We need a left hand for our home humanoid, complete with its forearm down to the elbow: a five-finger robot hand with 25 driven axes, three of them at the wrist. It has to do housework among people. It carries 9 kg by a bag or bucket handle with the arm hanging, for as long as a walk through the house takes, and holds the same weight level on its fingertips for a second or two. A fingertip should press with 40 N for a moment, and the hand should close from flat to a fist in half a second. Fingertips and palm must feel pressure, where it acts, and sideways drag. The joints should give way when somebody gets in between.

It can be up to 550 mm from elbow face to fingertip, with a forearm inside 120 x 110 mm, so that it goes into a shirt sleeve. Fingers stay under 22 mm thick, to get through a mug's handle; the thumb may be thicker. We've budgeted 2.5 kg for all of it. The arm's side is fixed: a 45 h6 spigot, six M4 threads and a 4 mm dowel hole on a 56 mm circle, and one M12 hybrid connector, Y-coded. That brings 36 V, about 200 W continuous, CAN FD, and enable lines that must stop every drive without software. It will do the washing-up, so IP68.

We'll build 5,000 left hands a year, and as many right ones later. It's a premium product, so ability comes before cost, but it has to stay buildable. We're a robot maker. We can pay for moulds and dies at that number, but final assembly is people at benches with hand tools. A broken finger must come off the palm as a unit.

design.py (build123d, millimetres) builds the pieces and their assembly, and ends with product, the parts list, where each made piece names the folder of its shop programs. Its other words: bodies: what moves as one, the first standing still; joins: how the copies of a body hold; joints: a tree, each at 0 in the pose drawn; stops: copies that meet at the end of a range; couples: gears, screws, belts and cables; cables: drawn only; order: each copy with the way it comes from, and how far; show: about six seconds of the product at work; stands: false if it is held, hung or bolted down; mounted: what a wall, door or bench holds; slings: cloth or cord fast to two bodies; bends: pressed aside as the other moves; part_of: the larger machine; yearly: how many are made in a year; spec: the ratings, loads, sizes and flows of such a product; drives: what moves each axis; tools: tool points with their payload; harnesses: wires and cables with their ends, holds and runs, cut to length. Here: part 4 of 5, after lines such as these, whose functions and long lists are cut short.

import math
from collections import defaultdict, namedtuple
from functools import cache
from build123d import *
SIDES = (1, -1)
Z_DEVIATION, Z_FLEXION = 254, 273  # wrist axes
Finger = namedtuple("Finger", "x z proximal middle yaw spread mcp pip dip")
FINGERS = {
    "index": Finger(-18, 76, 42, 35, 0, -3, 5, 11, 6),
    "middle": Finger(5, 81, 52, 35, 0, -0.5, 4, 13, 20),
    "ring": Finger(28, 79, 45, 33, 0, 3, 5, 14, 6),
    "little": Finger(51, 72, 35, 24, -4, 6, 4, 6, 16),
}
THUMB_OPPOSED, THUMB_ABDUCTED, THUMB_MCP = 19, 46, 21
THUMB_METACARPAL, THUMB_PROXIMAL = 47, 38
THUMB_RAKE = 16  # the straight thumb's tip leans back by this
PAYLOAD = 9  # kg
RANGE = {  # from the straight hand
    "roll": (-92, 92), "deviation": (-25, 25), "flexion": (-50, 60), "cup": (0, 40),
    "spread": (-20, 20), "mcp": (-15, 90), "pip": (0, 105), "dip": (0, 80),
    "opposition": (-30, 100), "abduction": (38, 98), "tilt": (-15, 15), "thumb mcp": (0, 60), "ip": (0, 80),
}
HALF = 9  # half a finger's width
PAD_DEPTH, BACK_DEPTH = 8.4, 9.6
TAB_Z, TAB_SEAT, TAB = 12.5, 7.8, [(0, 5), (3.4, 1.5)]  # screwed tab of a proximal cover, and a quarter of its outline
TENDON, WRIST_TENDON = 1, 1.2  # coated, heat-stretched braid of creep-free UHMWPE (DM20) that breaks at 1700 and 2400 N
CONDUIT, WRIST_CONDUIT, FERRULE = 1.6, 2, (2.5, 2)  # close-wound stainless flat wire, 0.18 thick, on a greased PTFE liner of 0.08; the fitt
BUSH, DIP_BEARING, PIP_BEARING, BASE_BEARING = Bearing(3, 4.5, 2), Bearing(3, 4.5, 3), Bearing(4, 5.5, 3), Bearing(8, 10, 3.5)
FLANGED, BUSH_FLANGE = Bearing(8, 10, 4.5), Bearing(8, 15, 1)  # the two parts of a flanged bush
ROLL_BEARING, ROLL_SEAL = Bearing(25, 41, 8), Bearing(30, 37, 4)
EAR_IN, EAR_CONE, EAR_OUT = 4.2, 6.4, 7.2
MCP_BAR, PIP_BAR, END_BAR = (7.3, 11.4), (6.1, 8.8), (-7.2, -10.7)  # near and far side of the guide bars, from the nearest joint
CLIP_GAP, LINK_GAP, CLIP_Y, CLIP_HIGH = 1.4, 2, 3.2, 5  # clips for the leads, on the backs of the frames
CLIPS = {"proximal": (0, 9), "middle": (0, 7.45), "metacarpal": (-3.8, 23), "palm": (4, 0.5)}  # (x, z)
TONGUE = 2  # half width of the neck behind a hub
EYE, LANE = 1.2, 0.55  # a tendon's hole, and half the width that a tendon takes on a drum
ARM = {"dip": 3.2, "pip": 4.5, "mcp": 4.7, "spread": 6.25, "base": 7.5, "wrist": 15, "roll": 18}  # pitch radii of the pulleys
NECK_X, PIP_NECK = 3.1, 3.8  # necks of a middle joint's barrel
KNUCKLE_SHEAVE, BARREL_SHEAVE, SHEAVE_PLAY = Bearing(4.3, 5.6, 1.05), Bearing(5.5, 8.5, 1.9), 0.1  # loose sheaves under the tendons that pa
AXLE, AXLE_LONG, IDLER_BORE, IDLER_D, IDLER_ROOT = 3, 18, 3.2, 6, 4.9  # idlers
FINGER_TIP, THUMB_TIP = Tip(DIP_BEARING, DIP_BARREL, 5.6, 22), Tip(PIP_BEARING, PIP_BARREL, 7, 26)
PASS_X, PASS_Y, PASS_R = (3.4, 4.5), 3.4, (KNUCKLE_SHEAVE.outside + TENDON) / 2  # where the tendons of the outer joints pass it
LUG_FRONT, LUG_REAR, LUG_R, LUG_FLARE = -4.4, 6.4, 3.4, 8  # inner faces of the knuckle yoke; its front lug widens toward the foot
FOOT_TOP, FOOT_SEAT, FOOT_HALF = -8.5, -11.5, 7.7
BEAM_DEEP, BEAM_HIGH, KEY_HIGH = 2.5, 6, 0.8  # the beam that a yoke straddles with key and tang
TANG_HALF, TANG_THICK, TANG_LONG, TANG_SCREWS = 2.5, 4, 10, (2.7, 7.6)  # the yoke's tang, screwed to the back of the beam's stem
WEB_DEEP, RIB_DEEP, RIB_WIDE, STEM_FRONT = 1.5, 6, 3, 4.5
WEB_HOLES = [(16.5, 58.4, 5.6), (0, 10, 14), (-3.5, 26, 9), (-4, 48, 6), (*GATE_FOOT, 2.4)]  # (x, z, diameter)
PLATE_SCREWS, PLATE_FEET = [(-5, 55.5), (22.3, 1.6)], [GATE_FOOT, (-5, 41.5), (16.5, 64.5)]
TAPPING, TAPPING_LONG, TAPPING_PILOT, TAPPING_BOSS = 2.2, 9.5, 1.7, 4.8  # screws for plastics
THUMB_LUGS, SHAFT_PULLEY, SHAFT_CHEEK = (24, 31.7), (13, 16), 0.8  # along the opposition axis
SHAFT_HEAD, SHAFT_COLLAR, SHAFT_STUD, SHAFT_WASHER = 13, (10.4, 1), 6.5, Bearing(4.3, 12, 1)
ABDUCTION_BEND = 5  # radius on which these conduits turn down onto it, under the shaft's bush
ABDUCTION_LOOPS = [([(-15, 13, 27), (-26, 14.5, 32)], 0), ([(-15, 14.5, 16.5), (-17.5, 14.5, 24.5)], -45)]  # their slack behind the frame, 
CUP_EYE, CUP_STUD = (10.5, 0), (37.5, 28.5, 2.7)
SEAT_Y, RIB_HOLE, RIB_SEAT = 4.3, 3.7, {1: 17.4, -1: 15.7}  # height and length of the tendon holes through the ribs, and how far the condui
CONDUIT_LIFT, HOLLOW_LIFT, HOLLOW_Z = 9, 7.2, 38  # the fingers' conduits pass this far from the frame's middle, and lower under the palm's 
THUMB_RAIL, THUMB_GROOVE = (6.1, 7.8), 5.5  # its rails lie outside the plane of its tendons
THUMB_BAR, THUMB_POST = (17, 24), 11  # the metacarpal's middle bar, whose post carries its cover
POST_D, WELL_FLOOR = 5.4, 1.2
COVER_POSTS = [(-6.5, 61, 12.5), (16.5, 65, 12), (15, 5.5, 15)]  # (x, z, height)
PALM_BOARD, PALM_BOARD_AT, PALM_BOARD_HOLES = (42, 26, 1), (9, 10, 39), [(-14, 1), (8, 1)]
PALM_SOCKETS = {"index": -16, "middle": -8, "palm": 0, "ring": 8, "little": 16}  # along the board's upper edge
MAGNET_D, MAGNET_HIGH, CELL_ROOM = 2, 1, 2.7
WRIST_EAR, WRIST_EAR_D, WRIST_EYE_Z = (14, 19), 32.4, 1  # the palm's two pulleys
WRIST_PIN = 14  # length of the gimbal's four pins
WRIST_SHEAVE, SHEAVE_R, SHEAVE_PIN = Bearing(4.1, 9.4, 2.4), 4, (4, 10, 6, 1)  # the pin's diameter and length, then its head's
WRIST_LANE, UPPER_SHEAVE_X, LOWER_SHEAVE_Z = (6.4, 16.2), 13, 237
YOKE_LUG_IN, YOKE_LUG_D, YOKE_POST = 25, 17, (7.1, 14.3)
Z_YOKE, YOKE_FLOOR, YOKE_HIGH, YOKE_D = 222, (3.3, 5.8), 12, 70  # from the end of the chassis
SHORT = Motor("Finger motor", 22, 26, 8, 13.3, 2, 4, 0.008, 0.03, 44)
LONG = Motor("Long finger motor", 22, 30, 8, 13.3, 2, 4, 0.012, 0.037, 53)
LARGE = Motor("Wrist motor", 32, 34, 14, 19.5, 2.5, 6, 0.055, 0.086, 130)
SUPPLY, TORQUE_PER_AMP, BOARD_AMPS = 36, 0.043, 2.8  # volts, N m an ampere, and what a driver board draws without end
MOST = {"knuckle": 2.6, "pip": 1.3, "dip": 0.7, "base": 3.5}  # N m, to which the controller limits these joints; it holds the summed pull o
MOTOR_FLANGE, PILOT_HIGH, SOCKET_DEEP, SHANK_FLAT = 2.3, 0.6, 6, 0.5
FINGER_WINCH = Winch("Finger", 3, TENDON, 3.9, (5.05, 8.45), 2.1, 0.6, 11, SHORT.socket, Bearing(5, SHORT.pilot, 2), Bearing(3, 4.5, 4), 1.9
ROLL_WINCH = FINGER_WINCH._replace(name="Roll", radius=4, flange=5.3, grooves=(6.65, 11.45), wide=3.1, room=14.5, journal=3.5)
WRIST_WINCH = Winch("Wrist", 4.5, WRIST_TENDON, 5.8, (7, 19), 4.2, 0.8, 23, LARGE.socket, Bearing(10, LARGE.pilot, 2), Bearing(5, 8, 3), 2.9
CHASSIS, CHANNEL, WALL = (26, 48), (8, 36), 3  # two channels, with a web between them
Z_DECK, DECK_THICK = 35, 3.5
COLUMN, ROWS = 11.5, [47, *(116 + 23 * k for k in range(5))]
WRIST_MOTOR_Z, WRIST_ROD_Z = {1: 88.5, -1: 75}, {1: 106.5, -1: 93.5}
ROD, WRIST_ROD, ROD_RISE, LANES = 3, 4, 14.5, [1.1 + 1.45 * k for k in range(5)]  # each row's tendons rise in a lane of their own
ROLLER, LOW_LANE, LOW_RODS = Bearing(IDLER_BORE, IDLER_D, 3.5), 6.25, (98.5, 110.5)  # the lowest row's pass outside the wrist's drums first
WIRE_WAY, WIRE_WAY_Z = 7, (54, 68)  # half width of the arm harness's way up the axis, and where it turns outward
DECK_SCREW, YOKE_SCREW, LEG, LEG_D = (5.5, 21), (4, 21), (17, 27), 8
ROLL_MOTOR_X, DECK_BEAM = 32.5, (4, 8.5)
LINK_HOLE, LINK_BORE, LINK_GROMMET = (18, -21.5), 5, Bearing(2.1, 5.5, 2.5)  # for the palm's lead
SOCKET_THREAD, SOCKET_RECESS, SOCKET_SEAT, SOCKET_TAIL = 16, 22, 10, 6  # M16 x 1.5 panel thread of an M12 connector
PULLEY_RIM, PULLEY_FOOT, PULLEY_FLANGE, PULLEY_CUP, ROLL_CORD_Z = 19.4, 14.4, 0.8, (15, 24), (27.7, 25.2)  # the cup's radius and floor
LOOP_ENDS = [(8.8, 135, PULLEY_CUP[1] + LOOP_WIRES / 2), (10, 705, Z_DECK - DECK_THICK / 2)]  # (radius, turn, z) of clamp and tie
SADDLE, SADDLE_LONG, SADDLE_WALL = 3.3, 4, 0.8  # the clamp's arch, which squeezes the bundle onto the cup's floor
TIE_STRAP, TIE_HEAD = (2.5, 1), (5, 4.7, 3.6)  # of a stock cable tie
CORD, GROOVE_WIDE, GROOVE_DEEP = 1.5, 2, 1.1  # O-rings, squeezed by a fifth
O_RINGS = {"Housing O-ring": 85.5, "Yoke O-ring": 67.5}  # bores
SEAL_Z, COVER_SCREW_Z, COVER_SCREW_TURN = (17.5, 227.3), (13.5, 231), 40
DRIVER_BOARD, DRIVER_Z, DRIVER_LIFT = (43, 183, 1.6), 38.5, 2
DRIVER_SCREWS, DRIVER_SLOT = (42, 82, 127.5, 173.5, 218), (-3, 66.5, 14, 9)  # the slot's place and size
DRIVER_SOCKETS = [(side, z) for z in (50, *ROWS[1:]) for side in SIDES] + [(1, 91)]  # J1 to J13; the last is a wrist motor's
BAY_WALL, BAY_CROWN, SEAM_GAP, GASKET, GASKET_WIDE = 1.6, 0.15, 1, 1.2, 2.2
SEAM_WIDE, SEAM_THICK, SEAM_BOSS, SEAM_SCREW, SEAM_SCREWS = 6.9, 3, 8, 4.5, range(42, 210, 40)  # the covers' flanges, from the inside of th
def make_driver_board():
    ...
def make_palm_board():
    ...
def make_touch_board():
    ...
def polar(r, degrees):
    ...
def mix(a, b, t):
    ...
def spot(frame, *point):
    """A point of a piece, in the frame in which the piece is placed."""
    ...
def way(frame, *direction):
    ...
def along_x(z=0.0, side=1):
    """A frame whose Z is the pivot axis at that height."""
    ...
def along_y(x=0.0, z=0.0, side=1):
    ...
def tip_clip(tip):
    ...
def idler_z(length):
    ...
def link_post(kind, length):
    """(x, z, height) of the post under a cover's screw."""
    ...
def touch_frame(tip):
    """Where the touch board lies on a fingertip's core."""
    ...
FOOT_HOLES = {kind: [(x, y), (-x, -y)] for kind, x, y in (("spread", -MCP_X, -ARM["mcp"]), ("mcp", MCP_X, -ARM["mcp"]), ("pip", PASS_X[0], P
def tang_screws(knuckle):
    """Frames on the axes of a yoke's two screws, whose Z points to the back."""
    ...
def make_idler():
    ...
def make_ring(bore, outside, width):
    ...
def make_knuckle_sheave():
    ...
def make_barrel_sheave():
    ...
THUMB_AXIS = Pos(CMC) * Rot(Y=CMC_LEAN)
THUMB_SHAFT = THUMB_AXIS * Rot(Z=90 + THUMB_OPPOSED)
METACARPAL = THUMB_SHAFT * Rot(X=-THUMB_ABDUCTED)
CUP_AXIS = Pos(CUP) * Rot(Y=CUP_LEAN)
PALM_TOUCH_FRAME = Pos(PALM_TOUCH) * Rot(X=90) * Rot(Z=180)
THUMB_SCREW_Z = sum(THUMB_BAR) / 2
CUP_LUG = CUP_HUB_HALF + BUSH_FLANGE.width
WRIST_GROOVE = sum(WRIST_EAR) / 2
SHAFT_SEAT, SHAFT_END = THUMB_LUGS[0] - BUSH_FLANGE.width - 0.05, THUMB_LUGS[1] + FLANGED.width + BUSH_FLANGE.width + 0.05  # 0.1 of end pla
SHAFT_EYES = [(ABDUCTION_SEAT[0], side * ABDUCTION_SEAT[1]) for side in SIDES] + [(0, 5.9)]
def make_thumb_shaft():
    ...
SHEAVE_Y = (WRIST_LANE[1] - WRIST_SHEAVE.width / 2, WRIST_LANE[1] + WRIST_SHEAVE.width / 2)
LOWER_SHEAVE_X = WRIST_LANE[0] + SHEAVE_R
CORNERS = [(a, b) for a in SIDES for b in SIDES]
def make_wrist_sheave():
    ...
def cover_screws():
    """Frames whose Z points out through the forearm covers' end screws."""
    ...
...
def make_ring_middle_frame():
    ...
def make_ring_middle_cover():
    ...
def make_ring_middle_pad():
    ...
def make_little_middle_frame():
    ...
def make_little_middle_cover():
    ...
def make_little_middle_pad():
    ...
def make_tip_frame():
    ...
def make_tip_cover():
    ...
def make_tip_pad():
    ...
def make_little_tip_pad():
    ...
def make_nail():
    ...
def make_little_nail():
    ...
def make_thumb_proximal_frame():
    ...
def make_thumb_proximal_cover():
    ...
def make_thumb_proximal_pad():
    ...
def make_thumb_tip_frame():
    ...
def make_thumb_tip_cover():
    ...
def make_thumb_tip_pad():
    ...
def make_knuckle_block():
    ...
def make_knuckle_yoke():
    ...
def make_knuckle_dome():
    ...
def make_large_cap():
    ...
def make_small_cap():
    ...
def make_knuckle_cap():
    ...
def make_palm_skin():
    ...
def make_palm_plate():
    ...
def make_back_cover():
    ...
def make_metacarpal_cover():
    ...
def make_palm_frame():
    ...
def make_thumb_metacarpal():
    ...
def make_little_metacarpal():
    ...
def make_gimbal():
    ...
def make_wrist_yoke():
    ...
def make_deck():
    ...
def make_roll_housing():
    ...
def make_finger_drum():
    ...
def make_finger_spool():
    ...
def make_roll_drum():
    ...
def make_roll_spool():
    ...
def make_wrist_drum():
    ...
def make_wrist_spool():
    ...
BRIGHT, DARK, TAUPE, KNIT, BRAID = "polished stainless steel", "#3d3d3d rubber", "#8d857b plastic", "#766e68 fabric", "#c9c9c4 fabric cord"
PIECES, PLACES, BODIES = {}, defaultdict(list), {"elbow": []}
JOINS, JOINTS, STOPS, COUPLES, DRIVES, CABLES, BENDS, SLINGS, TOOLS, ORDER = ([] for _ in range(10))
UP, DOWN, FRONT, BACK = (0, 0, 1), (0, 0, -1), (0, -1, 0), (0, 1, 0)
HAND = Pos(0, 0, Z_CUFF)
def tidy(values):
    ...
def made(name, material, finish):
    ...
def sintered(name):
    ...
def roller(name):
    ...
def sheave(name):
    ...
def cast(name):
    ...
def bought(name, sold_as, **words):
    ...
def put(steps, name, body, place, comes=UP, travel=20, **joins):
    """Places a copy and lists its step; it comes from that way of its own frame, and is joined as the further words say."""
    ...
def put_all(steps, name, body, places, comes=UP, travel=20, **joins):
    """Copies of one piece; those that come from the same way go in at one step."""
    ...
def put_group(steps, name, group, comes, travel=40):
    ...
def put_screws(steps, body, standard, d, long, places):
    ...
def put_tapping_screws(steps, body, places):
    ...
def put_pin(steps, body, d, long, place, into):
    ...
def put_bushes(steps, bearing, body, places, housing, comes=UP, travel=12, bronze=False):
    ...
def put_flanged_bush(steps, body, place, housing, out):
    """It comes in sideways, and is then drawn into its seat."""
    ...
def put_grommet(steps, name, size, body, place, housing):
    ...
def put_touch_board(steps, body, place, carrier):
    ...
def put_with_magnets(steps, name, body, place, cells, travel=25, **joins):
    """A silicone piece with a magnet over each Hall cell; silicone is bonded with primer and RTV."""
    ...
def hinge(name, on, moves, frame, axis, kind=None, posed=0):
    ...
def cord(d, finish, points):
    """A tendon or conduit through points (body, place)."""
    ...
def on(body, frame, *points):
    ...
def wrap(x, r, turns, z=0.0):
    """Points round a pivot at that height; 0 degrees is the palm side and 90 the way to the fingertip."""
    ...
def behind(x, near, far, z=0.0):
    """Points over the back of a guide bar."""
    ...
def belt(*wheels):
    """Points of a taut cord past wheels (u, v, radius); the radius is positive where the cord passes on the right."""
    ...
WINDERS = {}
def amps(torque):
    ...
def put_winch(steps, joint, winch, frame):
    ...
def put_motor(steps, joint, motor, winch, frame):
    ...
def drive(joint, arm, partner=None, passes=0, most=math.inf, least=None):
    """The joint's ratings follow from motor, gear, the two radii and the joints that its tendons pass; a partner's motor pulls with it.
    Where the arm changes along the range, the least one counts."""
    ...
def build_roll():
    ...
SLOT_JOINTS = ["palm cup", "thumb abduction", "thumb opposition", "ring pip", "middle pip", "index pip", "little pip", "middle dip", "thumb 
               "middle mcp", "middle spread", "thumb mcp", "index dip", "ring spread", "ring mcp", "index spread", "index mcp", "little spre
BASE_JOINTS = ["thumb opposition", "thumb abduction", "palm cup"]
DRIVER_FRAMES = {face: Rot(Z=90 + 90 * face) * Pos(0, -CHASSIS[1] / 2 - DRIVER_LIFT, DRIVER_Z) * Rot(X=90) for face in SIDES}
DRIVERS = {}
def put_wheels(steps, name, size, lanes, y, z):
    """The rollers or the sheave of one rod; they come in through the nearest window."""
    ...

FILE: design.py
def build_chassis():
    group = []
    chassis = put(group, made("Chassis", "aluminium 6063-T6", "aluminium"), "forearm", Pos(0, 0, Z_DECK))
    for winch in (FINGER_WINCH, WRIST_WINCH):  # two finger drums share each bush of the web
        seats = [frame * Pos(0, 0, winch.room) for _, kind, frame in WALL_MOTORS if kind == winch and (winch == WRIST_WINCH or frame.position.X < 0)]
        put_bushes(group, winch.far, "forearm", seats, chassis, *((UP, 12, True) if winch == WRIST_WINCH else (DOWN, 20)))
    for column in SIDES:
        for row, guides in enumerate(GUIDES):
            for y, z, _ in guides:
                put_wheels(group, roller("Guide roller"), ROLLER, [strand(side, k)[0] for side in SIDES for k in range(2) if (side, column, row) in SLOTS], column * y, z)
        for side, z in WRIST_ROD_Z.items():
            put_wheels(group, sheave("Wrist sheave"), WRIST_SHEAVE, [side * column * WRIST_LANE[0]], column * (WRIST_LANE[1] - SHEAVE_R), z)
    for name, (d, places) in zip(("Guide rod", "Sheave rod"), RODS.items()):
        rod = bought(name, f"hardened dowel pin ISO 8734 C1, {d} m6 x {CHASSIS[0]}", material="stainless steel 420", finish=BRIGHT)
        put_all(group, rod, "forearm", [Pos(-CHASSIS[0] / 2, y, 0) * along_x(z) for y, z in places], travel=30, press=chassis)
    plate = put(group, cast("Deck"), "forearm", Pos(0, 0, Z_DECK), DOWN)
    put_screws(group, "forearm", "ISO10642", 3, 10, [Pos(a * DECK_SCREW[0], b * DECK_SCREW[1], Z_DECK - DECK_THICK + 0.04) * Rot(X=180) for a, b in CORNERS])
    put_bushes(group, ROLL_WINCH.near, "forearm", [ROLL_MOTOR * Pos(0, 0, PILOT_HIGH)], plate, DOWN, bronze=True)
    tie = bought("Cable tie", f"cable tie {TIE_STRAP[0]} x 100, nylon, 80 N", material="PA6", finish="black plastic", grams=0.3, flexible=True)  # of a heat-stabilised grade
    group.append({"put": [put([], tie, "forearm", LOOP_TIE * Pos(LOOP_ENDS[1][0], 0, LOOP_ENDS[1][2]), tie=plate)], "in_place": "tied"})
    put_group(ORDER, "chassis", group, UP)
    put_screws(ORDER, "forearm", "ISO4762", 3, 20, [Pos(x, y, Z_DECK) for x, y in LEGS])
    return chassis


def put_sheaves(steps, body, x, z, carrier, inward):
    """Four sheaves on headed pins, on the inside or the outside of their carrier."""
    pin = bought("Sheave pin", f"hardened headed pin ISO 2341 A {SHEAVE_PIN[0]} m6 x {SHEAVE_PIN[1]}", material="stainless steel 420", finish=BRIGHT)
    for b in SIDES:
        seats = [Pos(0, b * SHEAVE_Y[inward], 0) * along_y(a * x, z, -b if inward else b) for a in SIDES]
        put_all(steps, sheave("Wrist sheave"), body, seats, travel=12)
        put_all(steps, pin, body, [seat * Pos(0, 0, WRIST_SHEAVE.width + SHEAVE_PLAY) for seat in seats], travel=12, press=carrier)
        for step in steps[-2:] if inward else []:
            step["path"] = [tidy(Vector(step.pop("from")) * step.pop("travel")), [0, 0, 40]]


def build_bay():
    chassis = build_chassis()
    put_motor(ORDER, "wrist roll", LONG, ROLL_WINCH, ROLL_MOTOR)
    for joint, (motor, winch, frame) in zip(SLOT_JOINTS + ["wrist flexion", "wrist deviation"], WALL_MOTORS):
        put_winch(ORDER, joint, winch, frame)
        put_bushes(ORDER, winch.near, "forearm", [frame * Pos(0, 0, PILOT_HIGH)], chassis, DOWN, bronze=True)
        put_motor(ORDER, joint, motor, winch, frame)
    group = []
    yoke = put(group, cast("Wrist yoke"), "forearm", Pos(0, 0, Z_YOKE))
    put_sheaves(group, "forearm", LOWER_SHEAVE_X, LOWER_SHEAVE_Z, yoke, inward=True)
    for side in SIDES:
        put_flanged_bush(group, "forearm", along_y(0, Z_DEVIATION, side) * Pos(0, 0, YOKE_LUG_IN), yoke, UP)
    put_grommet(group, "Link grommet", LINK_GROMMET, "forearm", Pos(*LINK_HOLE, Z_YOKE + YOKE_FLOOR[0]), yoke)
    put(group, made("Tendon wiper", "silicone", DARK), "forearm", Pos(0, 0, Z_WIPER), DOWN)
    put(group, sintered("Conduit block"), "forearm", Pos(0, 0, Z_YOKE), DOWN)
    put_group(ORDER, "wrist yoke", group, UP)
    put_screws(ORDER, "forearm", "ISO4762", 3, 12, [Pos(a * YOKE_SCREW[0], b * YOKE_SCREW[1], Z_YOKE + YOKE_FLOOR[1]) for a, b in CORNERS])


def put_boards():
    """They go on once the hand is strung, as they cover the chassis' windows."""
    for face, frame in DRIVER_FRAMES.items():
        seats = [frame * Pos(0, z - DRIVER_Z, 0) for z in DRIVER_SCREWS]
        spacer = bought("Spacer", "round spacer M2.5 x 2, bore 2.7, outside 5, aluminium", material="aluminium 6061-T6", finish="aluminium")
        put_all(ORDER, spacer, "forearm", [seat * Pos(0, 0, -DRIVER_LIFT) for seat in seats])
        DRIVERS[face] = put(ORDER, made("Driver board", "FR4", "green plastic"), "forearm", frame)
        put_screws(ORDER, "forearm", "ISO7380", 2.5, 8, [seat * Pos(0, 0, DRIVER_BOARD[2]) for seat in seats])


def tendon(joint, k, conduit, beyond):
    """One of a hand joint's two tendons: from its winch over rollers up the chassis, in a conduit through the wrist, and bare beyond."""
    side, column, row = SLOTS[SLOT_JOINTS.index(joint)]
    lane, (x, y) = strand(side, k)[0], block_hole(side, column, row, k)
    wheels = [(COLUMN, ROWS[row], (2 * k - 1) * (FINGER_WINCH.radius + 0.05)), *((u, z, outer * (ROLLER_R + 0.05)) for u, z, outer in GUIDES[row])]
    start, *route = [(lane, column * u, z) for u, z in belt(*wheels, (abs(y), Z_YOKE - 1, 0))[:-1]] + [(x, y, Z_YOKE - 1)]
    window, palm = (x * 0.6, y * 0.6, Z_DEVIATION), conduit[0][1]
    between_ears = ((window[0] + palm[0]) / 4, (window[1] + palm[1]) * 0.6, Z_FLEXION)
    sheath = [*on("forearm", Pos(x, y, Z_WIPER), (0, 0, -1), (0, 0, 4)), ("gimbal", window), ("gimbal", between_ears), *conduit]
    cord(TENDON, BRAID, [(f"{joint} drum", start), *(("forearm", p) for p in route)] + sheath + beyond)
    cord(CONDUIT, "black plastic", sheath)
    if joint in BASE_JOINTS:  # a ferrule spreads the conduit's thrust over the softer metal
        (body, before), (_, end) = conduit[-2:]
        back = (Vector(before) - Vector(end)).normalized()
        cord(FERRULE[0], "stainless steel", [(body, Vector(end) + back * far) for far in (FERRULE[1], 0.3)])


# ---------------------------------------------------------------- digits
Digit = namedtuple("Digit", "carrier base proximal middle tip frames board")
DIGITS = {}


def put_fork(steps, name, body, frame, length, bearing, idler):
    """A link's frame with its bushes and its idler."""
    link = put(steps, sintered(name), body, frame)
    put_bushes(steps, bearing, body, [frame * along_x(length, side) * Pos(0, 0, EAR_IN) for side in SIDES], link)
    put(steps, roller("Idler"), body, frame * Pos(0, 0, idler), FRONT)
    put_pin(steps, body, AXLE, AXLE_LONG, frame * along_x(idler) * Pos(0, 0, -AXLE_LONG / 2), link)
    return link


def put_pivot(steps, body, frame, d, into, cap):
    pin = put_pin(steps, body, d, 2 * HALF, frame * along_x() * Pos(0, 0, -HALF), into)
    put_all(steps, sintered(cap), body, [frame * along_x(0, side) * Pos(0, 0, EAR_OUT) for side in SIDES], travel=10, press=pin)


def well_seat(frame, x, z, top):
    return frame * along_y(x, z) * Pos(0, 0, top + WELL_FLOOR)


def put_rings(steps, name, size, body, frame, lanes):
    """Loose sheaves on both ends of a hub."""
    put_all(steps, sheave(name), body, [frame * along_x(0, side) * Pos(0, 0, x - size.width / 2) for x in lanes for side in SIDES], travel=10)

def build_digit(steps, name, carrier, base):
    """A finger, or the thumb from its knuckle on, which has no middle link."""
    thumb, title = name == "thumb", name.title()
    f = Finger(0, 0, THUMB_PROXIMAL, 0, 0, 0, THUMB_MCP, -THUMB_RAKE, 0) if thumb else FINGERS[name]
    knuckle, first, second, last = (f"{name} {link}" for link in ("knuckle", "proximal", "middle", "tip"))
    cross = base * Rot(Y=f.spread)
    proximal = cross * Rot(X=f.mcp)
    middle = proximal * Pos(0, 0, f.proximal) * Rot(X=f.pip)
    tip = middle * Pos(0, 0, f.middle) * Rot(X=f.dip)
    size = {"index": "Long", "middle": "Long"}.get(name, title)
    group = []
    link = put_fork(group, f"{title} proximal frame", first, proximal, f.proximal, PIP_BEARING, idler_z(f.proximal))
    put_bushes(group, BUSH, first, [proximal * along_x(0, side) * Pos(0, 0, EAR_OUT - BUSH.width) for side in SIDES], link)
    aside, frames = [], [link]
    block = put(aside, sintered("Knuckle block"), knuckle, cross)
    put_rings(aside, "Knuckle sheave", KNUCKLE_SHEAVE, knuckle, cross, PASS_X)
    put_group(group, f"{name} block", aside, way(cross, *DOWN), 20)
    if thumb:
        put_pivot(group, knuckle, cross, BUSH.bore, block, "Knuckle cap")
        core = put(group, sintered("Thumb tip frame"), last, tip)
        put_pivot(group, last, tip, PIP_BEARING.bore, core, "Large cap")
    else:
        put_pin(group, knuckle, BUSH.bore, 14, cross * along_x() * Pos(0, 0, -7), block)
        aside = []
        centre = put_fork(aside, f"{size} middle frame", second, middle, f.middle, DIP_BEARING, f.middle / 2)
        put_rings(aside, "Barrel sheave", BARREL_SHEAVE, second, middle, [NECK_X])
        put_group(group, f"{name} middle link", aside, way(middle, *UP), 20)
        put_pivot(group, second, middle, PIP_BEARING.bore, centre, "Large cap")
        core = put(group, sintered("Tip frame"), last, tip)
        put_pivot(group, last, tip, DIP_BEARING.bore, core, "Small cap")
        frames.append(centre)
    aside = []
    yoke = put(aside, sintered("Knuckle yoke"), carrier, base)
    put_bushes(aside, BUSH, carrier, [base * along_y(side=side) * Pos(0, 0, y) for side, y in ((-1, -LUG_FRONT), (1, LUG_REAR))], yoke)
    put_group(group, f"{name} yoke", aside, way(base, *DOWN), 25)
    put_pin(group, knuckle, BUSH.bore, 5, cross * along_y(side=-1) * Pos(0, 0, 1.6), block)
    stub = put_pin(group, knuckle, BUSH.bore, 10 if thumb else 6, cross * along_y() * Pos(0, 0, 1.7 if thumb else 2.5), block)
    if thumb:
        put(group, sintered("Knuckle dome"), knuckle, cross, BACK, 10, press=stub)
    cells = tip * touch_frame(THUMB_TIP if thumb else FINGER_TIP)
    board = put_touch_board(group, last, cells, core)
    put(group, made(f"{title} proximal pad", "silicone", DARK), first, proximal, FRONT, glue=link)
    put(group, made(f"{title} proximal cover", "PC-ABS", TAUPE), first, proximal, BACK)
    if thumb:
        put_screws(group, first, "ISO4762", 1.6, 4, [well_seat(proximal, *link_post("thumb", f.proximal))])
        put(group, made("Thumb tip cover", "PC-ABS", TAUPE), last, tip, BACK, glue=core)
    else:
        put_screws(group, first, "ISO4762", 1.6, 3, [proximal * along_x(TAB_Z, side) * Pos(0, 0, TAB_SEAT) for side in SIDES])
        put(group, made(f"{size} middle pad", "silicone", DARK), second, middle, FRONT, glue=centre)
        put(group, made(f"{size} middle cover", "PC-ABS", TAUPE), second, middle, BACK)
        put_screws(group, second, "ISO4762", 1.6, 4, [well_seat(middle, *link_post("middle", f.middle))])
        put(group, made("Tip cover", "PC-ABS", TAUPE), last, tip, BACK, glue=core)
        put(group, made("Little nail" if name == "little" else "Nail", "PC-ABS", "#34312f plastic"), last, tip, BACK, glue=core)
    pad = put_with_magnets(group, {"thumb": "Thumb tip pad", "little": "Little tip pad"}.get(name, "Tip pad"), last, tip, cells, glue=core)
    put_group(steps, name, group, way(base, *UP), 30)
    put_screws(steps, carrier, "ISO4762", 2.5, 10, [screw * Pos(0, 0, BEAM_DEEP + TANG_THICK) for screw in tang_screws(base)])

    kinds = ("tilt", "thumb mcp", "ip") if thumb else ("spread", "mcp", "pip", "dip")
    joints = [f"{name} {kind.split()[-1]}" for kind in kinds]
    hinge(joints[0], carrier, knuckle, base, BACK, kinds[0], f.spread)
    hinge(joints[1], knuckle, first, cross, (1, 0, 0), kinds[1], f.mcp)
    hinge(joints[2], first, last if thumb else second, middle, (1, 0, 0), kinds[2], 0 if thumb else f.pip)
    if not thumb:
        hinge(joints[3], second, last, tip, (1, 0, 0), "dip", f.dip)
    # The knuckle's two motors pull one ear each: together they bend the finger, against each other they spread it
    drive(joints[0], ARM["spread"], joints[1], most=MOST["knuckle"])
    drive(joints[1], ARM["mcp"], joints[0], most=MOST["knuckle"])
    for passes, (joint, kind) in enumerate(zip(joints[2:], ("pip", "dip")), 1):
        drive(joint, ARM[kind], passes=passes, most=MOST[kind])
    idler = (IDLER_ROOT + TENDON) / 2
    for joint, kind in zip(joints, FOOT_HOLES):
        for k, (x, y) in enumerate(FOOT_HOLES[kind]):
            s, side, closes = math.copysign(1, y), math.copysign(1, x), k == 0
            meets, onward = ([0], (50, 115)) if closes else ([180], (130, 65))
            route = on(carrier, base, (x, y, FOOT_TOP))
            if kind in ("spread", "mcp"):
                route += on(knuckle, cross, *wrap(x, ARM["mcp"], meets)) + on(first, proximal, *wrap(x, ARM["mcp"], onward))
            else:
                route += on(knuckle, cross, *wrap(x, PASS_R, (-45, 0, 45) if closes else (222, 180)))
            if kind == "pip":
                route += on(first, proximal, *behind(side * (TONGUE + 0.6), *MCP_BAR), *wrap(side * LANE, idler, (-30, 0) if closes else meets, idler_z(f.proximal)), *wrap(side * LANE, ARM["pip"], meets, f.proximal))
                route += on(last if thumb else second, middle, *wrap(side * LANE, ARM["pip"], onward))
            if kind == "dip":
                lane = side * NECK_X
                route += on(first, proximal, *behind(side * (PASS_X[1] - 0.3), *MCP_BAR), *wrap(lane, idler, [180], idler_z(f.proximal)), *behind(lane, *END_BAR, f.proximal),
                            *wrap(lane, PIP_NECK + TENDON / 2, (-50, 0, 55) if closes else meets, f.proximal))
                route += on(second, middle, *behind(lane, *PIP_BAR), *wrap(lane, idler, (180, 160) if closes else meets, f.middle / 2), *wrap(0, ARM["dip"], (-25, 0) if closes else meets, f.middle))
                route += on(last, tip, *wrap(0, ARM["dip"], (45, 80) if closes else (135, 100)))
            tendon(joint, k, palm_way(name, x, y) + on(carrier, base, (x, y + s * 0.3, FOOT_SEAT - 4), (x, y, FOOT_SEAT)), route)
    if not thumb:  # a handle hangs on the four fingers
        TOOLS.append({"on": pad, "at": tidy(spot(tip, 0, -PAD_DEPTH, 15)), "payload_kg": PAYLOAD / len(FINGERS)})
    DIGITS[name] = Digit(carrier, base, proximal, middle, tip, frames + [core], board)


# Middle of each finger's band of conduits, as (x, z) up the palm
BANDS = {"index": [(-6, 0), (-9, 20), (-13, 40)], "middle": [(-1.5, 0), (0, 20), (3, 40)],
         "ring": [(3, -1), (8.5, 20), (22, 35), (26.5, 46)], "little": [(7, 0), (13.5, 14), (27, 26), (41, 39)]}


def palm_way(name, x, y):
    """A conduit's way through the palm: those to the front holes of a yoke's foot pass in front of the frame, the others behind it."""
    s = math.copysign(1, y)
    mates = sorted(p for pair in FOOT_HOLES.values() for p in pair if p[1] * y > 0)
    rank = mates.index((x, y)) - (len(mates) - 1) / 2
    if name == "thumb":
        return (on("palm", HAND, (-8 + 1.5 * rank, s * 9, -1), (-17, s * 10.5, 7 + 1.6 * rank))
                + on("thumb metacarpal", HAND * METACARPAL, (s * 10, -5 - 1.6 * rank, 7), (s * 9.4, s * 4.3 - 0.8 * rank, 17 - 1.6 * rank), (x + s * (abs(x) < 5) * 0.5, s * 5.6, 26.5)))
    (x0, z0), *rest = BANDS[name]
    f, (body, aside, lift) = FINGERS[name], ("little metacarpal", min(x, PASS_X[0]), abs(y) + 0.5) if name == "little" else ("palm", x, HOLLOW_LIFT)
    return (on("palm", HAND, (x0 + rank, s * (5.3 + 1.4 * (rank % 2)), z0), *((u + 1.7 * rank, s * (HOLLOW_LIFT if z > HOLLOW_Z else CONDUIT_LIFT), z) for u, z in rest))
            + on(body, HAND, (f.x + aside, s * lift, f.z + FOOT_SEAT - TANG_LONG - 1)))


# ---------------------------------------------------------------- palm
def build_palm():
    steps = []
    frame = put(steps, cast("Palm frame"), "palm", HAND)
    cup, shaft_frame, bone = HAND * CUP_AXIS, HAND * THUMB_SHAFT, HAND * METACARPAL
    for seat in (*(along_x(Z_FLEXION, side) * Pos(0, 0, WRIST_EAR[0]) for side in SIDES), *(cup * Rot(X=turn) * Pos(0, 0, CUP_LUG) for turn in (0, 180)),
                 shaft_frame * Pos(0, 0, THUMB_LUGS[0]), shaft_frame * Pos(0, 0, THUMB_LUGS[1] + FLANGED.width) * Rot(X=180)):
        put_flanged_bush(steps, "palm", seat, frame, FRONT)

    little, reach = put(steps, cast("Little metacarpal"), "little metacarpal", cup, (1, 0, 0), 30), round(CUP_LUG + FLANGED.width)
    put_pin(steps, "little metacarpal", FLANGED.bore, 2 * reach, cup * Pos(0, 0, reach) * Rot(X=180), little)
    shaft = put(steps, made("Thumb shaft", "stainless steel 303", "stainless steel"), "thumb base", shaft_frame, DOWN, 45)
    washer = bought("Washer M4", "large washer ISO 7093, 4.3 x 12 x 1", material="stainless steel 304", finish="stainless steel")
    for name, z in ((washer, SHAFT_END), (bought("Nut M4", "ISO10511 M4", finish="stainless steel"), SHAFT_END + SHAFT_WASHER.width)):
        steps.append({"put": [put([], name, "thumb base", shaft_frame * Pos(0, 0, z))], "path": [tidy(way(shaft_frame, 0, 0, SHAFT_END + SHAFT_STUD + 0.1 - z)), [0, -25, 0]]})

    group = []
    metacarpal = put(group, sintered("Thumb metacarpal"), "thumb metacarpal", bone)
    put_bushes(group, BASE_BEARING, "thumb metacarpal", [bone * along_x(0, side) * Pos(0, 0, EAR_IN) for side in SIDES], metacarpal)
    build_digit(group, "thumb", "thumb metacarpal", bone * Pos(0, 0, THUMB_METACARPAL))
    put_group(steps, "whole thumb", group, way(shaft_frame, *BACK))
    put_pin(steps, "thumb base", BASE_BEARING.bore, 16, bone * along_x(0, -1) * Pos(0, 0, -8), shaft)

    for name in ("little", "index", "ring", "middle"):
        f = FINGERS[name]
        build_digit(steps, name, "little metacarpal" if name == "little" else "palm", HAND * Pos(f.x, 0, f.z) * Rot(Z=f.yaw))
    board = put_touch_board(steps, "palm", HAND * PALM_TOUCH_FRAME, frame)
    put(steps, made("Palm plate", "PC-ABS", "#3d3d3d plastic"), "palm", HAND, FRONT, 40)
    put_tapping_screws(steps, "palm", [HAND * along_y(x, z) * Pos(0, 0, WEB_DEEP) for x, z in PLATE_SCREWS])
    put(steps, made("Palm board", "FR4", "green plastic"), "palm", PALM_BOARD_FRAME)
    put_screws(steps, "palm", "ISO4762", 2, 5, [PALM_BOARD_FRAME * Pos(-x, y, PALM_BOARD[2]) for x, y in PALM_BOARD_HOLES])

    hinge("palm cup", "palm", "little metacarpal", cup, DOWN, "cup")
    hinge("thumb opposition", "palm", "thumb base", shaft_frame, UP, "opposition", THUMB_OPPOSED)
    hinge("thumb abduction", "thumb base", "thumb metacarpal", bone, (-1, 0, 0), "abduction", THUMB_ABDUCTED)
    r, level = ARM["base"], sum(SHAFT_PULLEY) / 2
    for joint in BASE_JOINTS:
        drive(joint, r, most=MOST["base"])
    for k, s in enumerate(SIDES):
        for joint, body, axis, side, end in (("thumb opposition", "thumb base", HAND * THUMB_AXIS * Pos(0, 0, level), 1, (-r, 0, 0)),
                                             ("palm cup", "little metacarpal", cup, -1, (CUP_EYE[0], s * (CUP_STUD[2] + 0.6), 0))):
            tendon(joint, k, on("palm", HAND, (-side - 1, s * 3, 1), (-side * 2, s * 3.4, 10)) + on("palm", axis, (side * 20, s * SEAT_Y, -0.6), (side * RIB_SEAT[side], s * SEAT_Y, 0)),
                   on("palm", axis, (side * (RIB_SEAT[side] - 4), s * SEAT_Y, 0)) + on(body, axis, *((side * c, s * h, 0) for c, h in (polar(r + 0.05, turn) for turn in (65, 105, 145))), end))
        (x, y), (loop, heading) = SHAFT_EYES[k], ABDUCTION_LOOPS[k]
        eye = shaft_frame * Pos(x, y, SHAFT_PULLEY[1]) * Rot(Z=heading)
        crest, *bend = [(ABDUCTION_BEND - c, 0, FERRULE[1] + h) for c, h in (polar(ABDUCTION_BEND, turn) for turn in (90, 45, 0))]
        tendon("thumb abduction", k, on("palm", HAND, (-5 - 1.5 * k, 7.6, 0), *loop) + on("palm", eye, crest) + on("thumb base", eye, *bend, (0, 0, 0)),
               on("thumb base", shaft_frame, (x, y, SHAFT_PULLEY[0]))
               + on("thumb metacarpal", bone, *wrap(THUMB_GROOVE, r, range(120, 281, 40) if s > 0 else (-30, -65, -100))))
    return steps, frame, board


PALM_BOARD_FRAME = HAND * Location(Plane(PALM_BOARD_AT, x_dir=(-1, 0, 0), z_dir=BACK))


# ---------------------------------------------------------------- wrist, skin, covers and sleeve
def deviation_arm(turn):
    """How far from the deviation axis a wrist tendon runs between its sheaves on yoke and gimbal."""
    (a, b), (c, d) = belt((LOWER_SHEAVE_X, LOWER_SHEAVE_Z - Z_DEVIATION, -SHEAVE_R), (*polar(UPPER_SHEAVE_X, turn), SHEAVE_R))
    return abs(a * d - b * c) / math.dist((a, b), (c, d))


def build_wrist(hand):
    centre, group = Pos(0, 0, Z_DEVIATION), []
    ring = put(group, cast("Gimbal"), "gimbal", centre)
    put_sheaves(group, "gimbal", UPPER_SHEAVE_X, Z_DEVIATION, ring, inward=False)
    put_group(hand, "gimbal", group, DOWN)
    for side in SIDES:
        put_pin(hand, "gimbal", FLANGED.bore, WRIST_PIN, along_x(Z_FLEXION, side) * Pos(0, 0, WRIST_EAR[1] - WRIST_PIN), ring)
    put_group(ORDER, "hand", hand, UP)
    for side in SIDES:
        put_pin(ORDER, "gimbal", FLANGED.bore, WRIST_PIN, along_y(0, Z_DEVIATION, side) * Pos(0, 0, YOKE_LUG_IN + FLANGED.width - WRIST_PIN), ring)
    hinge("wrist deviation", "forearm", "gimbal", centre, BACK, "deviation")
    hinge("wrist flexion", "gimbal", "palm", Pos(0, 0, Z_FLEXION), (1, 0, 0), "flexion")
    # Two motors pull four tendons crosswise: together they flex the hand, against each other they lean it.
    # Each runs over three sheaves, and ends in a spliced eye that is hitched through the root of its pulley.
    # The preload stretches each loop by 1.4, twice what it gives back at full deviation.
    r, pitch = ARM["wrist"], SHEAVE_R + 0.05
    drive("wrist flexion", r, "wrist deviation")
    drive("wrist deviation", deviation_arm(0), "wrist flexion", least=min(map(deviation_arm, RANGE["deviation"])))
    drive("wrist roll", ARM["roll"])
    for side, s in CORNERS:
        e, (x, y) = side * s, WRIST_LANE
        start, *low = [(e * x, s * u, z) for u, z in belt((0, WRIST_MOTOR_Z[side], WRIST_WINCH.radius + 0.05), (y - SHEAVE_R, WRIST_ROD_Z[side], pitch), (y, Z_YOKE - 1, 0))]
        high = [(e * u, s * y, z) for u, z in belt((x, Z_WIPER, 0), (LOWER_SHEAVE_X, LOWER_SHEAVE_Z, -pitch), (UPPER_SHEAVE_X, Z_DEVIATION, pitch), (WRIST_GROOVE, Z_FLEXION, 0))]
        cord(WRIST_TENDON, BRAID, [(f"wrist {'flexion' if side > 0 else 'deviation'} drum", start), *on("forearm", Location(), *low, *high[:3]),
                                   *on("gimbal", Location(), *high[3:5], (e * WRIST_GROOVE, s * (r + 0.05), Z_FLEXION)),
                                   *on("palm", Pos(e * WRIST_GROOVE, 0, Z_FLEXION), *((0, s * c, h) for c, h in (polar(r + 0.1, 30), polar(r + 1, 60))))])
        cord(WRIST_CONDUIT, "black plastic", on("forearm", Pos(e * x, s * y, Z_WIPER), (0, 0, -1), (0, 0, 6)))
    for s, on_winch, on_pulley in zip(SIDES, ROLL_WINCH.grooves, ROLL_CORD_Z):
        leaves, meets = belt((ROLL_MOTOR_X, 0, s * (ROLL_WINCH.radius + 0.05)), (0, 0, s * (ARM["roll"] + 0.1)))
        cord(TENDON, BRAID, [("wrist roll drum", (*leaves, Z_DECK - on_winch - s)), ("forearm", (*meets, on_pulley)),
                             *on("elbow", Pos(0, 0, on_pulley), *((*polar(ARM["roll"] + 0.1, s * turn), 0) for turn in (105, 142, 180)))])


def build_outside():
    skin = put_with_magnets(ORDER, "Palm skin", "palm", HAND, HAND * PALM_TOUCH_FRAME, 60)
    JOINS.extend([skin, holder, "snap"] for holder in ("Palm plate-1", "Thumb metacarpal-1", "Little metacarpal-1"))
    SLINGS.append([skin, "little metacarpal", "thumb metacarpal"])  # it is fast to the palm too, and folds and stretches between all three
    bone = HAND * METACARPAL
    thumb = put(ORDER, made("Metacarpal cover", "PC-ABS", TAUPE), "thumb metacarpal", bone, BACK)
    put_screws(ORDER, "thumb metacarpal", "ISO4762", 2, 5, [well_seat(bone, 0, THUMB_SCREW_Z, THUMB_POST)])
    back = put(ORDER, made("Back cover", "PC-ABS", TAUPE), "palm", HAND, BACK, 40)
    put_screws(ORDER, "palm", "ISO4762", 2, 5, [well_seat(HAND, *at) for at in COVER_POSTS])
    for z, (name, bore) in zip(SEAL_Z, O_RINGS.items()):
        put(ORDER, bought(name, f"ORING {bore}x{CORD}"), "forearm", Pos(0, 0, z), DOWN if z < Z_DECK else UP, 40)
        ORDER.insert(next(k for k, step in enumerate(ORDER) if step.get("group") == "hand"), ORDER.pop())
    halves = [Rot(Z=turn) for turn in (0, 180)]
    for k, half in enumerate(halves, 1):
        group = []
        shell = put(group, made("Forearm cover", "PC-ABS", TAUPE), "forearm", half)
        put(group, made("Seam gasket", "rubber EPDM", "black rubber"), "forearm", half * Pos((SEAM_GAP - GASKET) / 2, 0, 0), (-1, 0, 0), glue=shell)
        put_group(ORDER, f"forearm cover {k}", group, way(half, 1, 0, 0), 60)
    put_tapping_screws(ORDER, "forearm", [half * Pos(SEAM_THICK, y, 0) * along_x(z) for half in halves for y, z in SEAM_HOLES])
    put_screws(ORDER, "forearm", "ISO10642", 2, 5, [Pos(0, 0, z) * out * Pos(0, 0, r - 0.05) for out in cover_screws() for z, r in COVER_SEATS])
    group = []
    sleeve = put(group, made("Sleeve", "fabric", KNIT), "forearm", Location())
    cuff = put(group, made("Cuff", "fabric", "#837a72 fabric"), "forearm", CUFF, sew=sleeve)
    put_group(ORDER, "sleeve", group, DOWN, 300)
    BENDS.extend([cuff, hard] for hard in (back, thumb, "Palm plate-1"))  # the hand pushes the knit aside


HUB = build_roll()
build_bay()
HAND_STEPS, PALM_FRAME, PALM_TOUCH_BOARD = build_palm()
build_wrist(HAND_STEPS)
put_boards()
build_outside()


# ================================================================ wiring
LEAD_BACK = 16  # a motor's lead leaves its side this far from its face
MOTOR_LEAD, LOW_LEAD, WRIST_LEADS = 11, 13, {"wrist flexion": 18, "wrist deviation": 28, "wrist roll": 26}  # free lengths
TOUCH_LEADS = {"index": (9, 43, 50, 56.5), "middle": (9, 43, 60, 66), "ring": (9, 40, 53, 60), "little": (9, 30, 45, 76), "thumb": (10, 45, 48, 65), "palm": (27,)}
LEAD_SLANT = 20  # degrees by which a finger's lead rises in its last clip, toward the back of the knuckle
ARM_LEADS, LINK_LEADS = (26, 97, 17, 56), (32, 78, 27)
ARM_FORK, LOOP_RISE = (5, 0, 46), 6  # where the two boards' wires part, and the degrees by which the coil rises in its tie


def place_hold(frame, at, along, **how):
    return {**how, "at": tidy(spot(frame, *at)), "along": tidy(way(frame, *along))}


def clip(copy, frame, at, along=DOWN, high=CLIP_Y):
    return place_hold(frame, (at[0], high, at[1]), along, by=copy)


def led(frame, *points):
    return [tidy(spot(frame, *p)) for p in points]


def run(start, lengths, *legs):
    """A run from an end; each leg is its points, then the hold or end that it reaches."""
    return [start, *(word for length, leg in zip(lengths, legs) for word in (length, *leg))]


def motor_harness(joint, face, socket, length):
    w, n = WINDERS[joint], DRIVER_SOCKETS.index(socket) + 1
    phases = [(f"M{phase}{n}", f"AWG{24 if w.motor == LARGE else 26} PTFE {colour}", amps(w.motor.rated)) for phase, colour in zip("UVW", ("yellow", "green", "blue"))]
    cores = [("+3V3", "AWG30 PTFE red", 0.02), *phases, ("GND", "AWG30 PTFE black", 0.02), (f"ANGLE{n}", "AWG30 PTFE white", 0.01)]
    lead = {"on": w.case, "by": "lead", "at": tidy(spot(w.frame, w.motor.d / 2, 0, -LEAD_BACK)), "out": tidy(way(w.frame, 1, 0, 0)), "row": tidy(way(w.frame, 0, 1, 0)), "pitch": 1}
    return {"name": f"{joint} lead".capitalize(), "after": DRIVERS[-1], "ends": {"motor": lead, "driver": {"board": DRIVERS[face], "ref": f"J{n}", "keyed": "reaches only its own socket"}},
            "runs": [["motor", length, "driver"]], "wires": [[net, f"motor.{k}", f"driver.{k}", size, amps] for k, (net, size, amps) in enumerate(cores, 1)]}


def arm_harness():
    """From the arm connector to a coil round the roll axis, which is held at both ends and opens and closes as the forearm rolls;
    then up the chassis and out through a slot in each driver board. The coil's wires are laid up into a rope, so that each is as long as the others on the bend.
    Each board has a pair of power pins and an enable pin of its own."""
    top, (x, z, *_) = SOCKET_SEAT + SOCKET_TAIL, DRIVER_SLOT
    boards = {"front": (-1, 3, 5, 7), "rear": (1, 4, 6, 8)}  # face, and the connector's pins for enable, ground and supply
    leads = {"on": "Arm connector-1", "by": "lead", "at": [0, 0, top], "out": UP, "pins": {str(k): tidy((u * 0.7, v * 0.7, top)) for k, (u, v, _) in enumerate(SOCKET_PINS, 1)}}
    wires = [[net, f"arm.{pin}", f"{end}.{k}", size, load] for end, (_, enable, ground, supply) in boards.items() for net, pin, k, size, load in (
        ("CANH", 1, 3, "AWG28 flex yellow", 0.05), ("CANL", 2, 6, "AWG28 flex green", 0.05), ("ENABLE", enable, 5, "AWG28 flex white", 0.01),
        ("GND", ground, 1, "AWG22 PTFE flex black", BOARD_AMPS), ("VIN", supply, 4, "AWG22 PTFE flex red", BOARD_AMPS))]
    (inner, _, _), (outer, _, high) = LOOP_ENDS
    coil = [tidy((*polar(r, turn), level)) for r, turn, level in (mix(*LOOP_ENDS, k / 12) for k in range(1, 12))]
    return {"name": "Arm harness", "after": "Arm connector-1", "wires": wires,
            "ends": {"arm": leads, **{end: {"board": DRIVERS[face], "ref": "J14", "fitted_in_place": True, "after": DRIVERS[-1]} for end, (face, *_) in boards.items()}},
            "holds": {"clamp": place_hold(LOOP_CLAMP, (inner, 0, SADDLE / 2), BACK, by="Loop clamp-1", after="Loop clamp-1"),
                      "tie": place_hold(LOOP_TIE, (outer, 0, high), (0, *polar(1, LOOP_RISE)), by="Cable tie-1", after="Cable tie-1"), "fork": {"at": ARM_FORK, "along": UP}},
            "runs": [["arm", ARM_LEADS[0], *led(LOOP_CLAMP, (-1.8, -1.5, -2), (0, -5.7, 1.6), (5.4, -6.7, 2)), "clamp"],
                     {"cover": "twisted", "via": ["clamp", ARM_LEADS[1], *coil, "tie"]}, {"cover": "twisted", "via": ["tie", ARM_LEADS[2], "fork"]},
                     *({"cover": "twisted", "via": ["fork", ARM_LEADS[3], [0, face * COLUMN, sum(WIRE_WAY_Z) / 2], *led(DRIVER_FRAMES[face], (x, z - DRIVER_Z, 0)), end]}
                       for end, (face, *_) in boards.items())]}


def fine_wires(first, second, nets, amps):
    return [[net, f"{first}.{k}", f"{second}.{k}", f"AWG32 flex {colour}", amps] for k, (net, colour) in enumerate(zip(nets, ("brown", "black", "grey", "white")), 1)]


def link_harness():
    """Supply and bus for the palm board: sealed in the yoke, then braided, between the sheaves and through the middle of the gimbal."""
    floor = Pos(0, 0, Z_YOKE + YOKE_FLOOR[1])
    return {"name": "Palm link", "after": "@hand",
            "ends": {"driver": {"board": DRIVERS[-1], "ref": "J15", "fitted_in_place": True, "after": DRIVERS[-1]}, "palm": {"board": "Palm board-1", "ref": "J7"}},
            "holds": {"grommet": place_hold(floor, (*LINK_HOLE, -LINK_GROMMET.width / 2), UP, by="Link grommet-1"), "frame": clip(PALM_FRAME, HAND, CLIPS["palm"], UP)},
            "runs": [{"cover": "twisted", "via": ["driver", LINK_LEADS[0], *led(floor, (6, -30, -10), (14, -26, -5)), "grommet"]},
                     {"cover": "braid", "via": ["grommet", LINK_LEADS[1], *led(floor, (19.5, -16, 7), (16, -5, 9)), [4, 0, Z_DEVIATION], [3, 1, Z_FLEXION], "frame"]},
                     {"cover": "twisted", "via": ["frame", LINK_LEADS[2], "palm"]}],
            "wires": fine_wires("driver", "palm", ("+3V3_PALM>+3V3", "GND", "CANH", "CANL"), 0.1)}


def touch_harness(name, board, cells, holds, *legs):
    n = [*PALM_SOCKETS, "thumb"].index(name) + 1
    return {"name": f"{name} touch lead".capitalize(), "after": board, "holds": holds, "runs": [run("cells", TOUCH_LEADS[name], *legs)],
            "ends": {"cells": {"board": board, "ref": "J1", "out": tidy(way(cells, *DOWN))}, "palm": {"board": "Palm board-1", "ref": f"J{n}", "after": "Palm board-1", "keyed": "marked with its digit"}},
            "wires": fine_wires("cells", "palm", ("+3V3", "GND", "SCL", f"SDA>SDA{n}"), 0.01)}


def finger_harness(name):
    """It lies under the covers, gripped at the root of each link, with a bow of slack behind each joint."""
    d = DIGITS[name]
    holds = {"tip": clip(d.frames[2], d.tip, tip_clip(FINGER_TIP)), "middle": clip(d.frames[1], d.middle, CLIPS["middle"]),
             "proximal": clip(d.frames[0], d.proximal, CLIPS["proximal"], (0, *polar(1, LEAD_SLANT - 90)), CLIP_Y + 0.2)}
    return touch_harness(name, d.board, d.tip * touch_frame(FINGER_TIP), holds, ["tip"], [*led(d.tip, (1, 5, 0)), "middle"], [*led(d.middle, (1, 6.2, 0)), "proximal"],
                         [*led(d.base, (0, 9.6, 2), (0, 10, -10)), "palm"])


def thumb_harness():
    d = DIGITS["thumb"]
    holds = {"tip": clip(d.frames[1], d.tip, tip_clip(THUMB_TIP)), "proximal": clip(d.frames[0], d.proximal, CLIPS["proximal"]), "metacarpal": clip("Thumb metacarpal-1", HAND * METACARPAL, CLIPS["metacarpal"])}
    return touch_harness("thumb", d.board, d.tip * touch_frame(THUMB_TIP), holds, ["tip"], [*led(d.tip, (1, 6.2, 0)), "proximal"],
                         [*led(d.proximal, (1.5, 7, 4), (2, 11, 10), (-2.5, 11.5, 10)), *led(d.base, (-3.4, 9.6, 3), (-3.3, 9.6, -2), (-3.8, 10, -10)), "metacarpal"], [*led(HAND, (-24, 11, 28)), "palm"])

HARNESSES = [
    arm_harness(), link_harness(), *map(finger_harness, FINGERS), thumb_harness(),
    touch_harness("palm", PALM_TOUCH_BOARD, HAND * PALM_TOUCH_FRAME, {}, [*led(HAND, (WEB_HOLES[0][0], 3, WEB_HOLES[0][1]), (11, 10, 61)), "palm"]),
    *(motor_harness(joint, column, DRIVER_SOCKETS[2 * row + (side * column > 0)], MOTOR_LEAD if row else LOW_LEAD) for joint, (side, column, row) in zip(SLOT_JOINTS, SLOTS)),
    *(motor_harness(joint, face, DRIVER_SOCKETS[k], WRIST_LEADS[joint]) for joint, face, k in zip(WRIST_LEADS, (-1, 1, 1), (-1, -1, 1))),  # one channel of the front board is spare
]


if __name__ == "__main__":
    elbow_hub_part = make_elbow_hub()
    pin_3x6_part = make_pin(3, 6)
    arm_connector_part = make_arm_connector()
    roll_housing_part = make_roll_housing()
    roll_seal_part = make_ring(*ROLL_SEAL)
    outer_ring_25x41x8_part = make_race(ROLL_BEARING, False)
    inner_ring_25x41x8_part = make_race(ROLL_BEARING, True)
    bearing_clamp_part = make_bearing_clamp()
    button_screw_m2_5x5_part = make_screw("ISO7380", 2.5, 5)
    bush_3x4_5x4_part = make_bush(FINGER_WINCH.far)
    roll_pulley_part = make_roll_pulley()
    countersunk_screw_m2_5x8_part = make_screw("ISO10642", 2.5, 8)
    loop_clamp_part = make_loop_clamp()
    roll_drum_part = make_roll_drum()
    roll_spool_part = make_roll_spool()
    wave_washer_3_part = make_wave_washer(FINGER_WINCH)
    chassis_part = make_chassis()
    bush_5x8x3_part = make_bush(WRIST_WINCH.far)
    guide_roller_part = make_guide_roller()
    wrist_sheave_part = make_wrist_sheave()
    guide_rod_part = make_pin(ROD, CHASSIS[0])
    sheave_rod_part = make_pin(WRIST_ROD, CHASSIS[0])
    deck_part = make_deck()
    countersunk_screw_m3x10_part = make_screw("ISO10642", 3, 10)
    bush_5x8x2_part = make_bush(FINGER_WINCH.near)
    cable_tie_part = make_cable_tie()
    screw_m3x20_part = make_screw("ISO4762", 3, 20)
    long_finger_motor_part = make_motor_case(LONG)
    long_finger_motor_output_part = make_motor_output(LONG)
    screw_m2x5_part = make_screw("ISO4762", 2, 5)
    finger_drum_part = make_finger_drum()
    finger_spool_part = make_finger_spool()
    finger_motor_part = make_motor_case(SHORT)
    finger_motor_output_part = make_motor_output(SHORT)
    wrist_drum_part = make_wrist_drum()
    wrist_spool_part = make_wrist_spool()
    wave_washer_5_part = make_wave_washer(WRIST_WINCH)
    bush_10x14x2_part = make_bush(WRIST_WINCH.near)
    wrist_motor_part = make_motor_case(LARGE)
    wrist_motor_output_part = make_motor_output(LARGE)
    screw_m2_5x5_part = make_screw("ISO4762", 2.5, 5)
    wrist_yoke_part = make_wrist_yoke()
    sheave_pin_part = make_sheave_pin()
    flanged_bush_part = make_flanged_bush()
    link_grommet_part = make_ring(*LINK_GROMMET)
    tendon_wiper_part = make_tendon_wiper()
    conduit_block_part = make_conduit_block()
    screw_m3x12_part = make_screw("ISO4762", 3, 12)
    palm_frame_part = make_palm_frame()
    little_metacarpal_part = make_little_metacarpal()
    pin_8x24_part = make_pin(8, 24)
    thumb_shaft_part = make_thumb_shaft()
    washer_m4_part = make_ring(*SHAFT_WASHER)
    nut_m4_part = make_lock_nut()
    thumb_metacarpal_part = make_thumb_metacarpal()
    bush_8x10x3_5_part = make_bush(BASE_BEARING)
    thumb_proximal_frame_part = make_thumb_proximal_frame()
    bush_4x5_5x3_part = make_bush(PIP_BEARING)
    idler_part = make_idler()
    pin_3x18_part = make_pin(3, 18)
    bush_part = make_bush(BUSH)
    knuckle_block_part = make_knuckle_block()
    knuckle_sheave_part = make_knuckle_sheave()
    knuckle_cap_part = make_knuckle_cap()
    thumb_tip_frame_part = make_thumb_tip_frame()
    pin_4x18_part = make_pin(4, 18)
    large_cap_part = make_large_cap()
    knuckle_yoke_part = make_knuckle_yoke()
    pin_3x5_part = make_pin(3, 5)
    pin_3x10_part = make_pin(3, 10)
    knuckle_dome_part = make_knuckle_dome()
    touch_board_part = make_touch_board()
    thumb_proximal_pad_part = make_thumb_proximal_pad()
    thumb_proximal_cover_part = make_thumb_proximal_cover()
    screw_m1_6x4_part = make_screw("ISO4762", 1.6, 4)
    thumb_tip_cover_part = make_thumb_tip_cover()
    thumb_tip_pad_part = make_thumb_tip_pad()
    magnet_part = make_pin(MAGNET_D, MAGNET_HIGH)
    screw_m2_5x10_part = make_screw("ISO4762", 2.5, 10)
    pin_8x16_part = make_pin(8, 16)
    little_proximal_frame_part = make_little_proximal_frame()
    pin_3x14_part = make_pin(3, 14)
    little_middle_frame_part = make_little_middle_frame()
    bush_3x4_5x3_part = make_bush(DIP_BEARING)
    barrel_sheave_part = make_barrel_sheave()
    tip_frame_part = make_tip_frame()
    small_cap_part = make_small_cap()
    little_proximal_pad_part = make_little_proximal_pad()
    little_proximal_cover_part = make_little_proximal_cover()
    screw_m1_6x3_part = make_screw("ISO4762", 1.6, 3)
    little_middle_pad_part = make_little_middle_pad()
    little_middle_cover_part = make_little_middle_cover()
    tip_cover_part = make_tip_cover()
    little_nail_part = make_little_nail()
    little_tip_pad_part = make_little_tip_pad()
    index_proximal_frame_part = make_index_proximal_frame()
    long_middle_frame_part = make_long_middle_frame()
    index_proximal_pad_part = make_index_proximal_pad()
    index_proximal_cover_part = make_index_proximal_cover()
    long_middle_pad_part = make_long_middle_pad()
    long_middle_cover_part = make_long_middle_cover()
    nail_part = make_nail()
    tip_pad_part = make_tip_pad()
    ring_proximal_frame_part = make_ring_proximal_frame()
    ring_middle_frame_part = make_ring_middle_frame()
    ring_proximal_pad_part = make_ring_proximal_pad()
    ring_proximal_cover_part = make_ring_proximal_cover()
    ring_middle_pad_part = make_ring_middle_pad()
    ring_middle_cover_part = make_ring_middle_cover()
    middle_proximal_frame_part = make_middle_proximal_frame()
    middle_proximal_pad_part = make_middle_proximal_pad()
    middle_proximal_cover_part = make_middle_proximal_cover()
    palm_plate_part = make_palm_plate()
    tapping_screw_part = make_screw("ISO14585", TAPPING, TAPPING_LONG)
    palm_board_part = make_palm_board()
    gimbal_part = make_gimbal()
    pin_8x14_part = make_pin(8, 14)
    spacer_part = make_ring(2.7, 5, DRIVER_LIFT)
    driver_board_part = make_driver_board()
    button_screw_m2_5x8_part = make_screw("ISO7380", 2.5, 8)
    palm_skin_part = make_palm_skin()
    metacarpal_cover_part = make_metacarpal_cover()
    back_cover_part = make_back_cover()
    housing_o_ring_part = make_o_ring(O_RINGS["Housing O-ring"])
    yoke_o_ring_part = make_o_ring(O_RINGS["Yoke O-ring"])
    forearm_cover_part = make_forearm_cover()
    seam_gasket_part = make_seam_gasket()
    countersunk_screw_m2x5_part = make_screw("ISO10642", 2, 5)
    sleeve_part = make_sleeve()
    cuff_part = make_cuff()
    assembly = Compound(children=[
        PLACES["Elbow hub"][0] * elbow_hub_part,  # Elbow hub-1
        *[place * pin_3x6_part for place in PLACES["Pin 3x6"]],  # Pin 3x6
        PLACES["Arm connector"][0] * arm_connector_part,  # Arm connector-1
        PLACES["Roll housing"][0] * roll_housing_part,  # Roll housing-1
        PLACES["Roll seal"][0] * roll_seal_part,  # Roll seal-1
        PLACES["Outer ring 25x41x8"][0] * outer_ring_25x41x8_part,  # Outer ring 25x41x8-1
        PLACES["Inner ring 25x41x8"][0] * inner_ring_25x41x8_part,  # Inner ring 25x41x8-1
        PLACES["Bearing clamp"][0] * bearing_clamp_part,  # Bearing clamp-1
        *[place * button_screw_m2_5x5_part for place in PLACES["Button screw M2.5x5"]],  # Button screw M2.5x5
        *[place * bush_3x4_5x4_part for place in PLACES["Bush 3x4.5x4"]],  # Bush 3x4.5x4
        PLACES["Roll pulley"][0] * roll_pulley_part,  # Roll pulley-1
        *[place * countersunk_screw_m2_5x8_part for place in PLACES["Countersunk screw M2.5x8"]],  # Countersunk screw M2.5x8
        PLACES["Loop clamp"][0] * loop_clamp_part,  # Loop clamp-1
        PLACES["Roll drum"][0] * roll_drum_part,  # Roll drum-1
        PLACES["Roll spool"][0] * roll_spool_part,  # Roll spool-1
        *[place * wave_washer_3_part for place in PLACES["Wave washer 3"]],  # Wave washer 3
        PLACES["Chassis"][0] * chassis_part,  # Chassis-1
        *[place * bush_5x8x3_part for place in PLACES["Bush 5x8x3"]],  # Bush 5x8x3
        *[place * guide_roller_part for place in PLACES["Guide roller"]],  # Guide roller
        *[place * wrist_sheave_part for place in PLACES["Wrist sheave"]],  # Wrist sheave
        *[place * guide_rod_part for place in PLACES["Guide rod"]],  # Guide rod
        *[place * sheave_rod_part for place in PLACES["Sheave rod"]],  # Sheave rod
        PLACES["Deck"][0] * deck_part,  # Deck-1
        *[place * countersunk_screw_m3x10_part for place in PLACES["Countersunk screw M3x10"]],  # Countersunk screw M3x10
        *[place * bush_5x8x2_part for place in PLACES["Bush 5x8x2"]],  # Bush 5x8x2
        PLACES["Cable tie"][0] * cable_tie_part,  # Cable tie-1
        *[place * screw_m3x20_part for place in PLACES["Screw M3x20"]],  # Screw M3x20
        *[place * long_finger_motor_part for place in PLACES["Long finger motor"]],  # Long finger motor
        *[place * long_finger_motor_output_part for place in PLACES["Long finger motor output"]],  # Long finger motor output
        *[place * screw_m2x5_part for place in PLACES["Screw M2x5"]],  # Screw M2x5
        *[place * finger_drum_part for place in PLACES["Finger drum"]],  # Finger drum
        *[place * finger_spool_part for place in PLACES["Finger spool"]],  # Finger spool
        *[place * finger_motor_part for place in PLACES["Finger motor"]],  # Finger motor
        *[place * finger_motor_output_part for place in PLACES["Finger motor output"]],  # Finger motor output
        *[place * wrist_drum_part for place in PLACES["Wrist drum"]],  # Wrist drum
        *[place * wrist_spool_part for place in PLACES["Wrist spool"]],  # Wrist spool
        *[place * wave_washer_5_part for place in PLACES["Wave washer 5"]],  # Wave washer 5
        *[place * bush_10x14x2_part for place in PLACES["Bush 10x14x2"]],  # Bush 10x14x2
        *[place * wrist_motor_part for place in PLACES["Wrist motor"]],  # Wrist motor
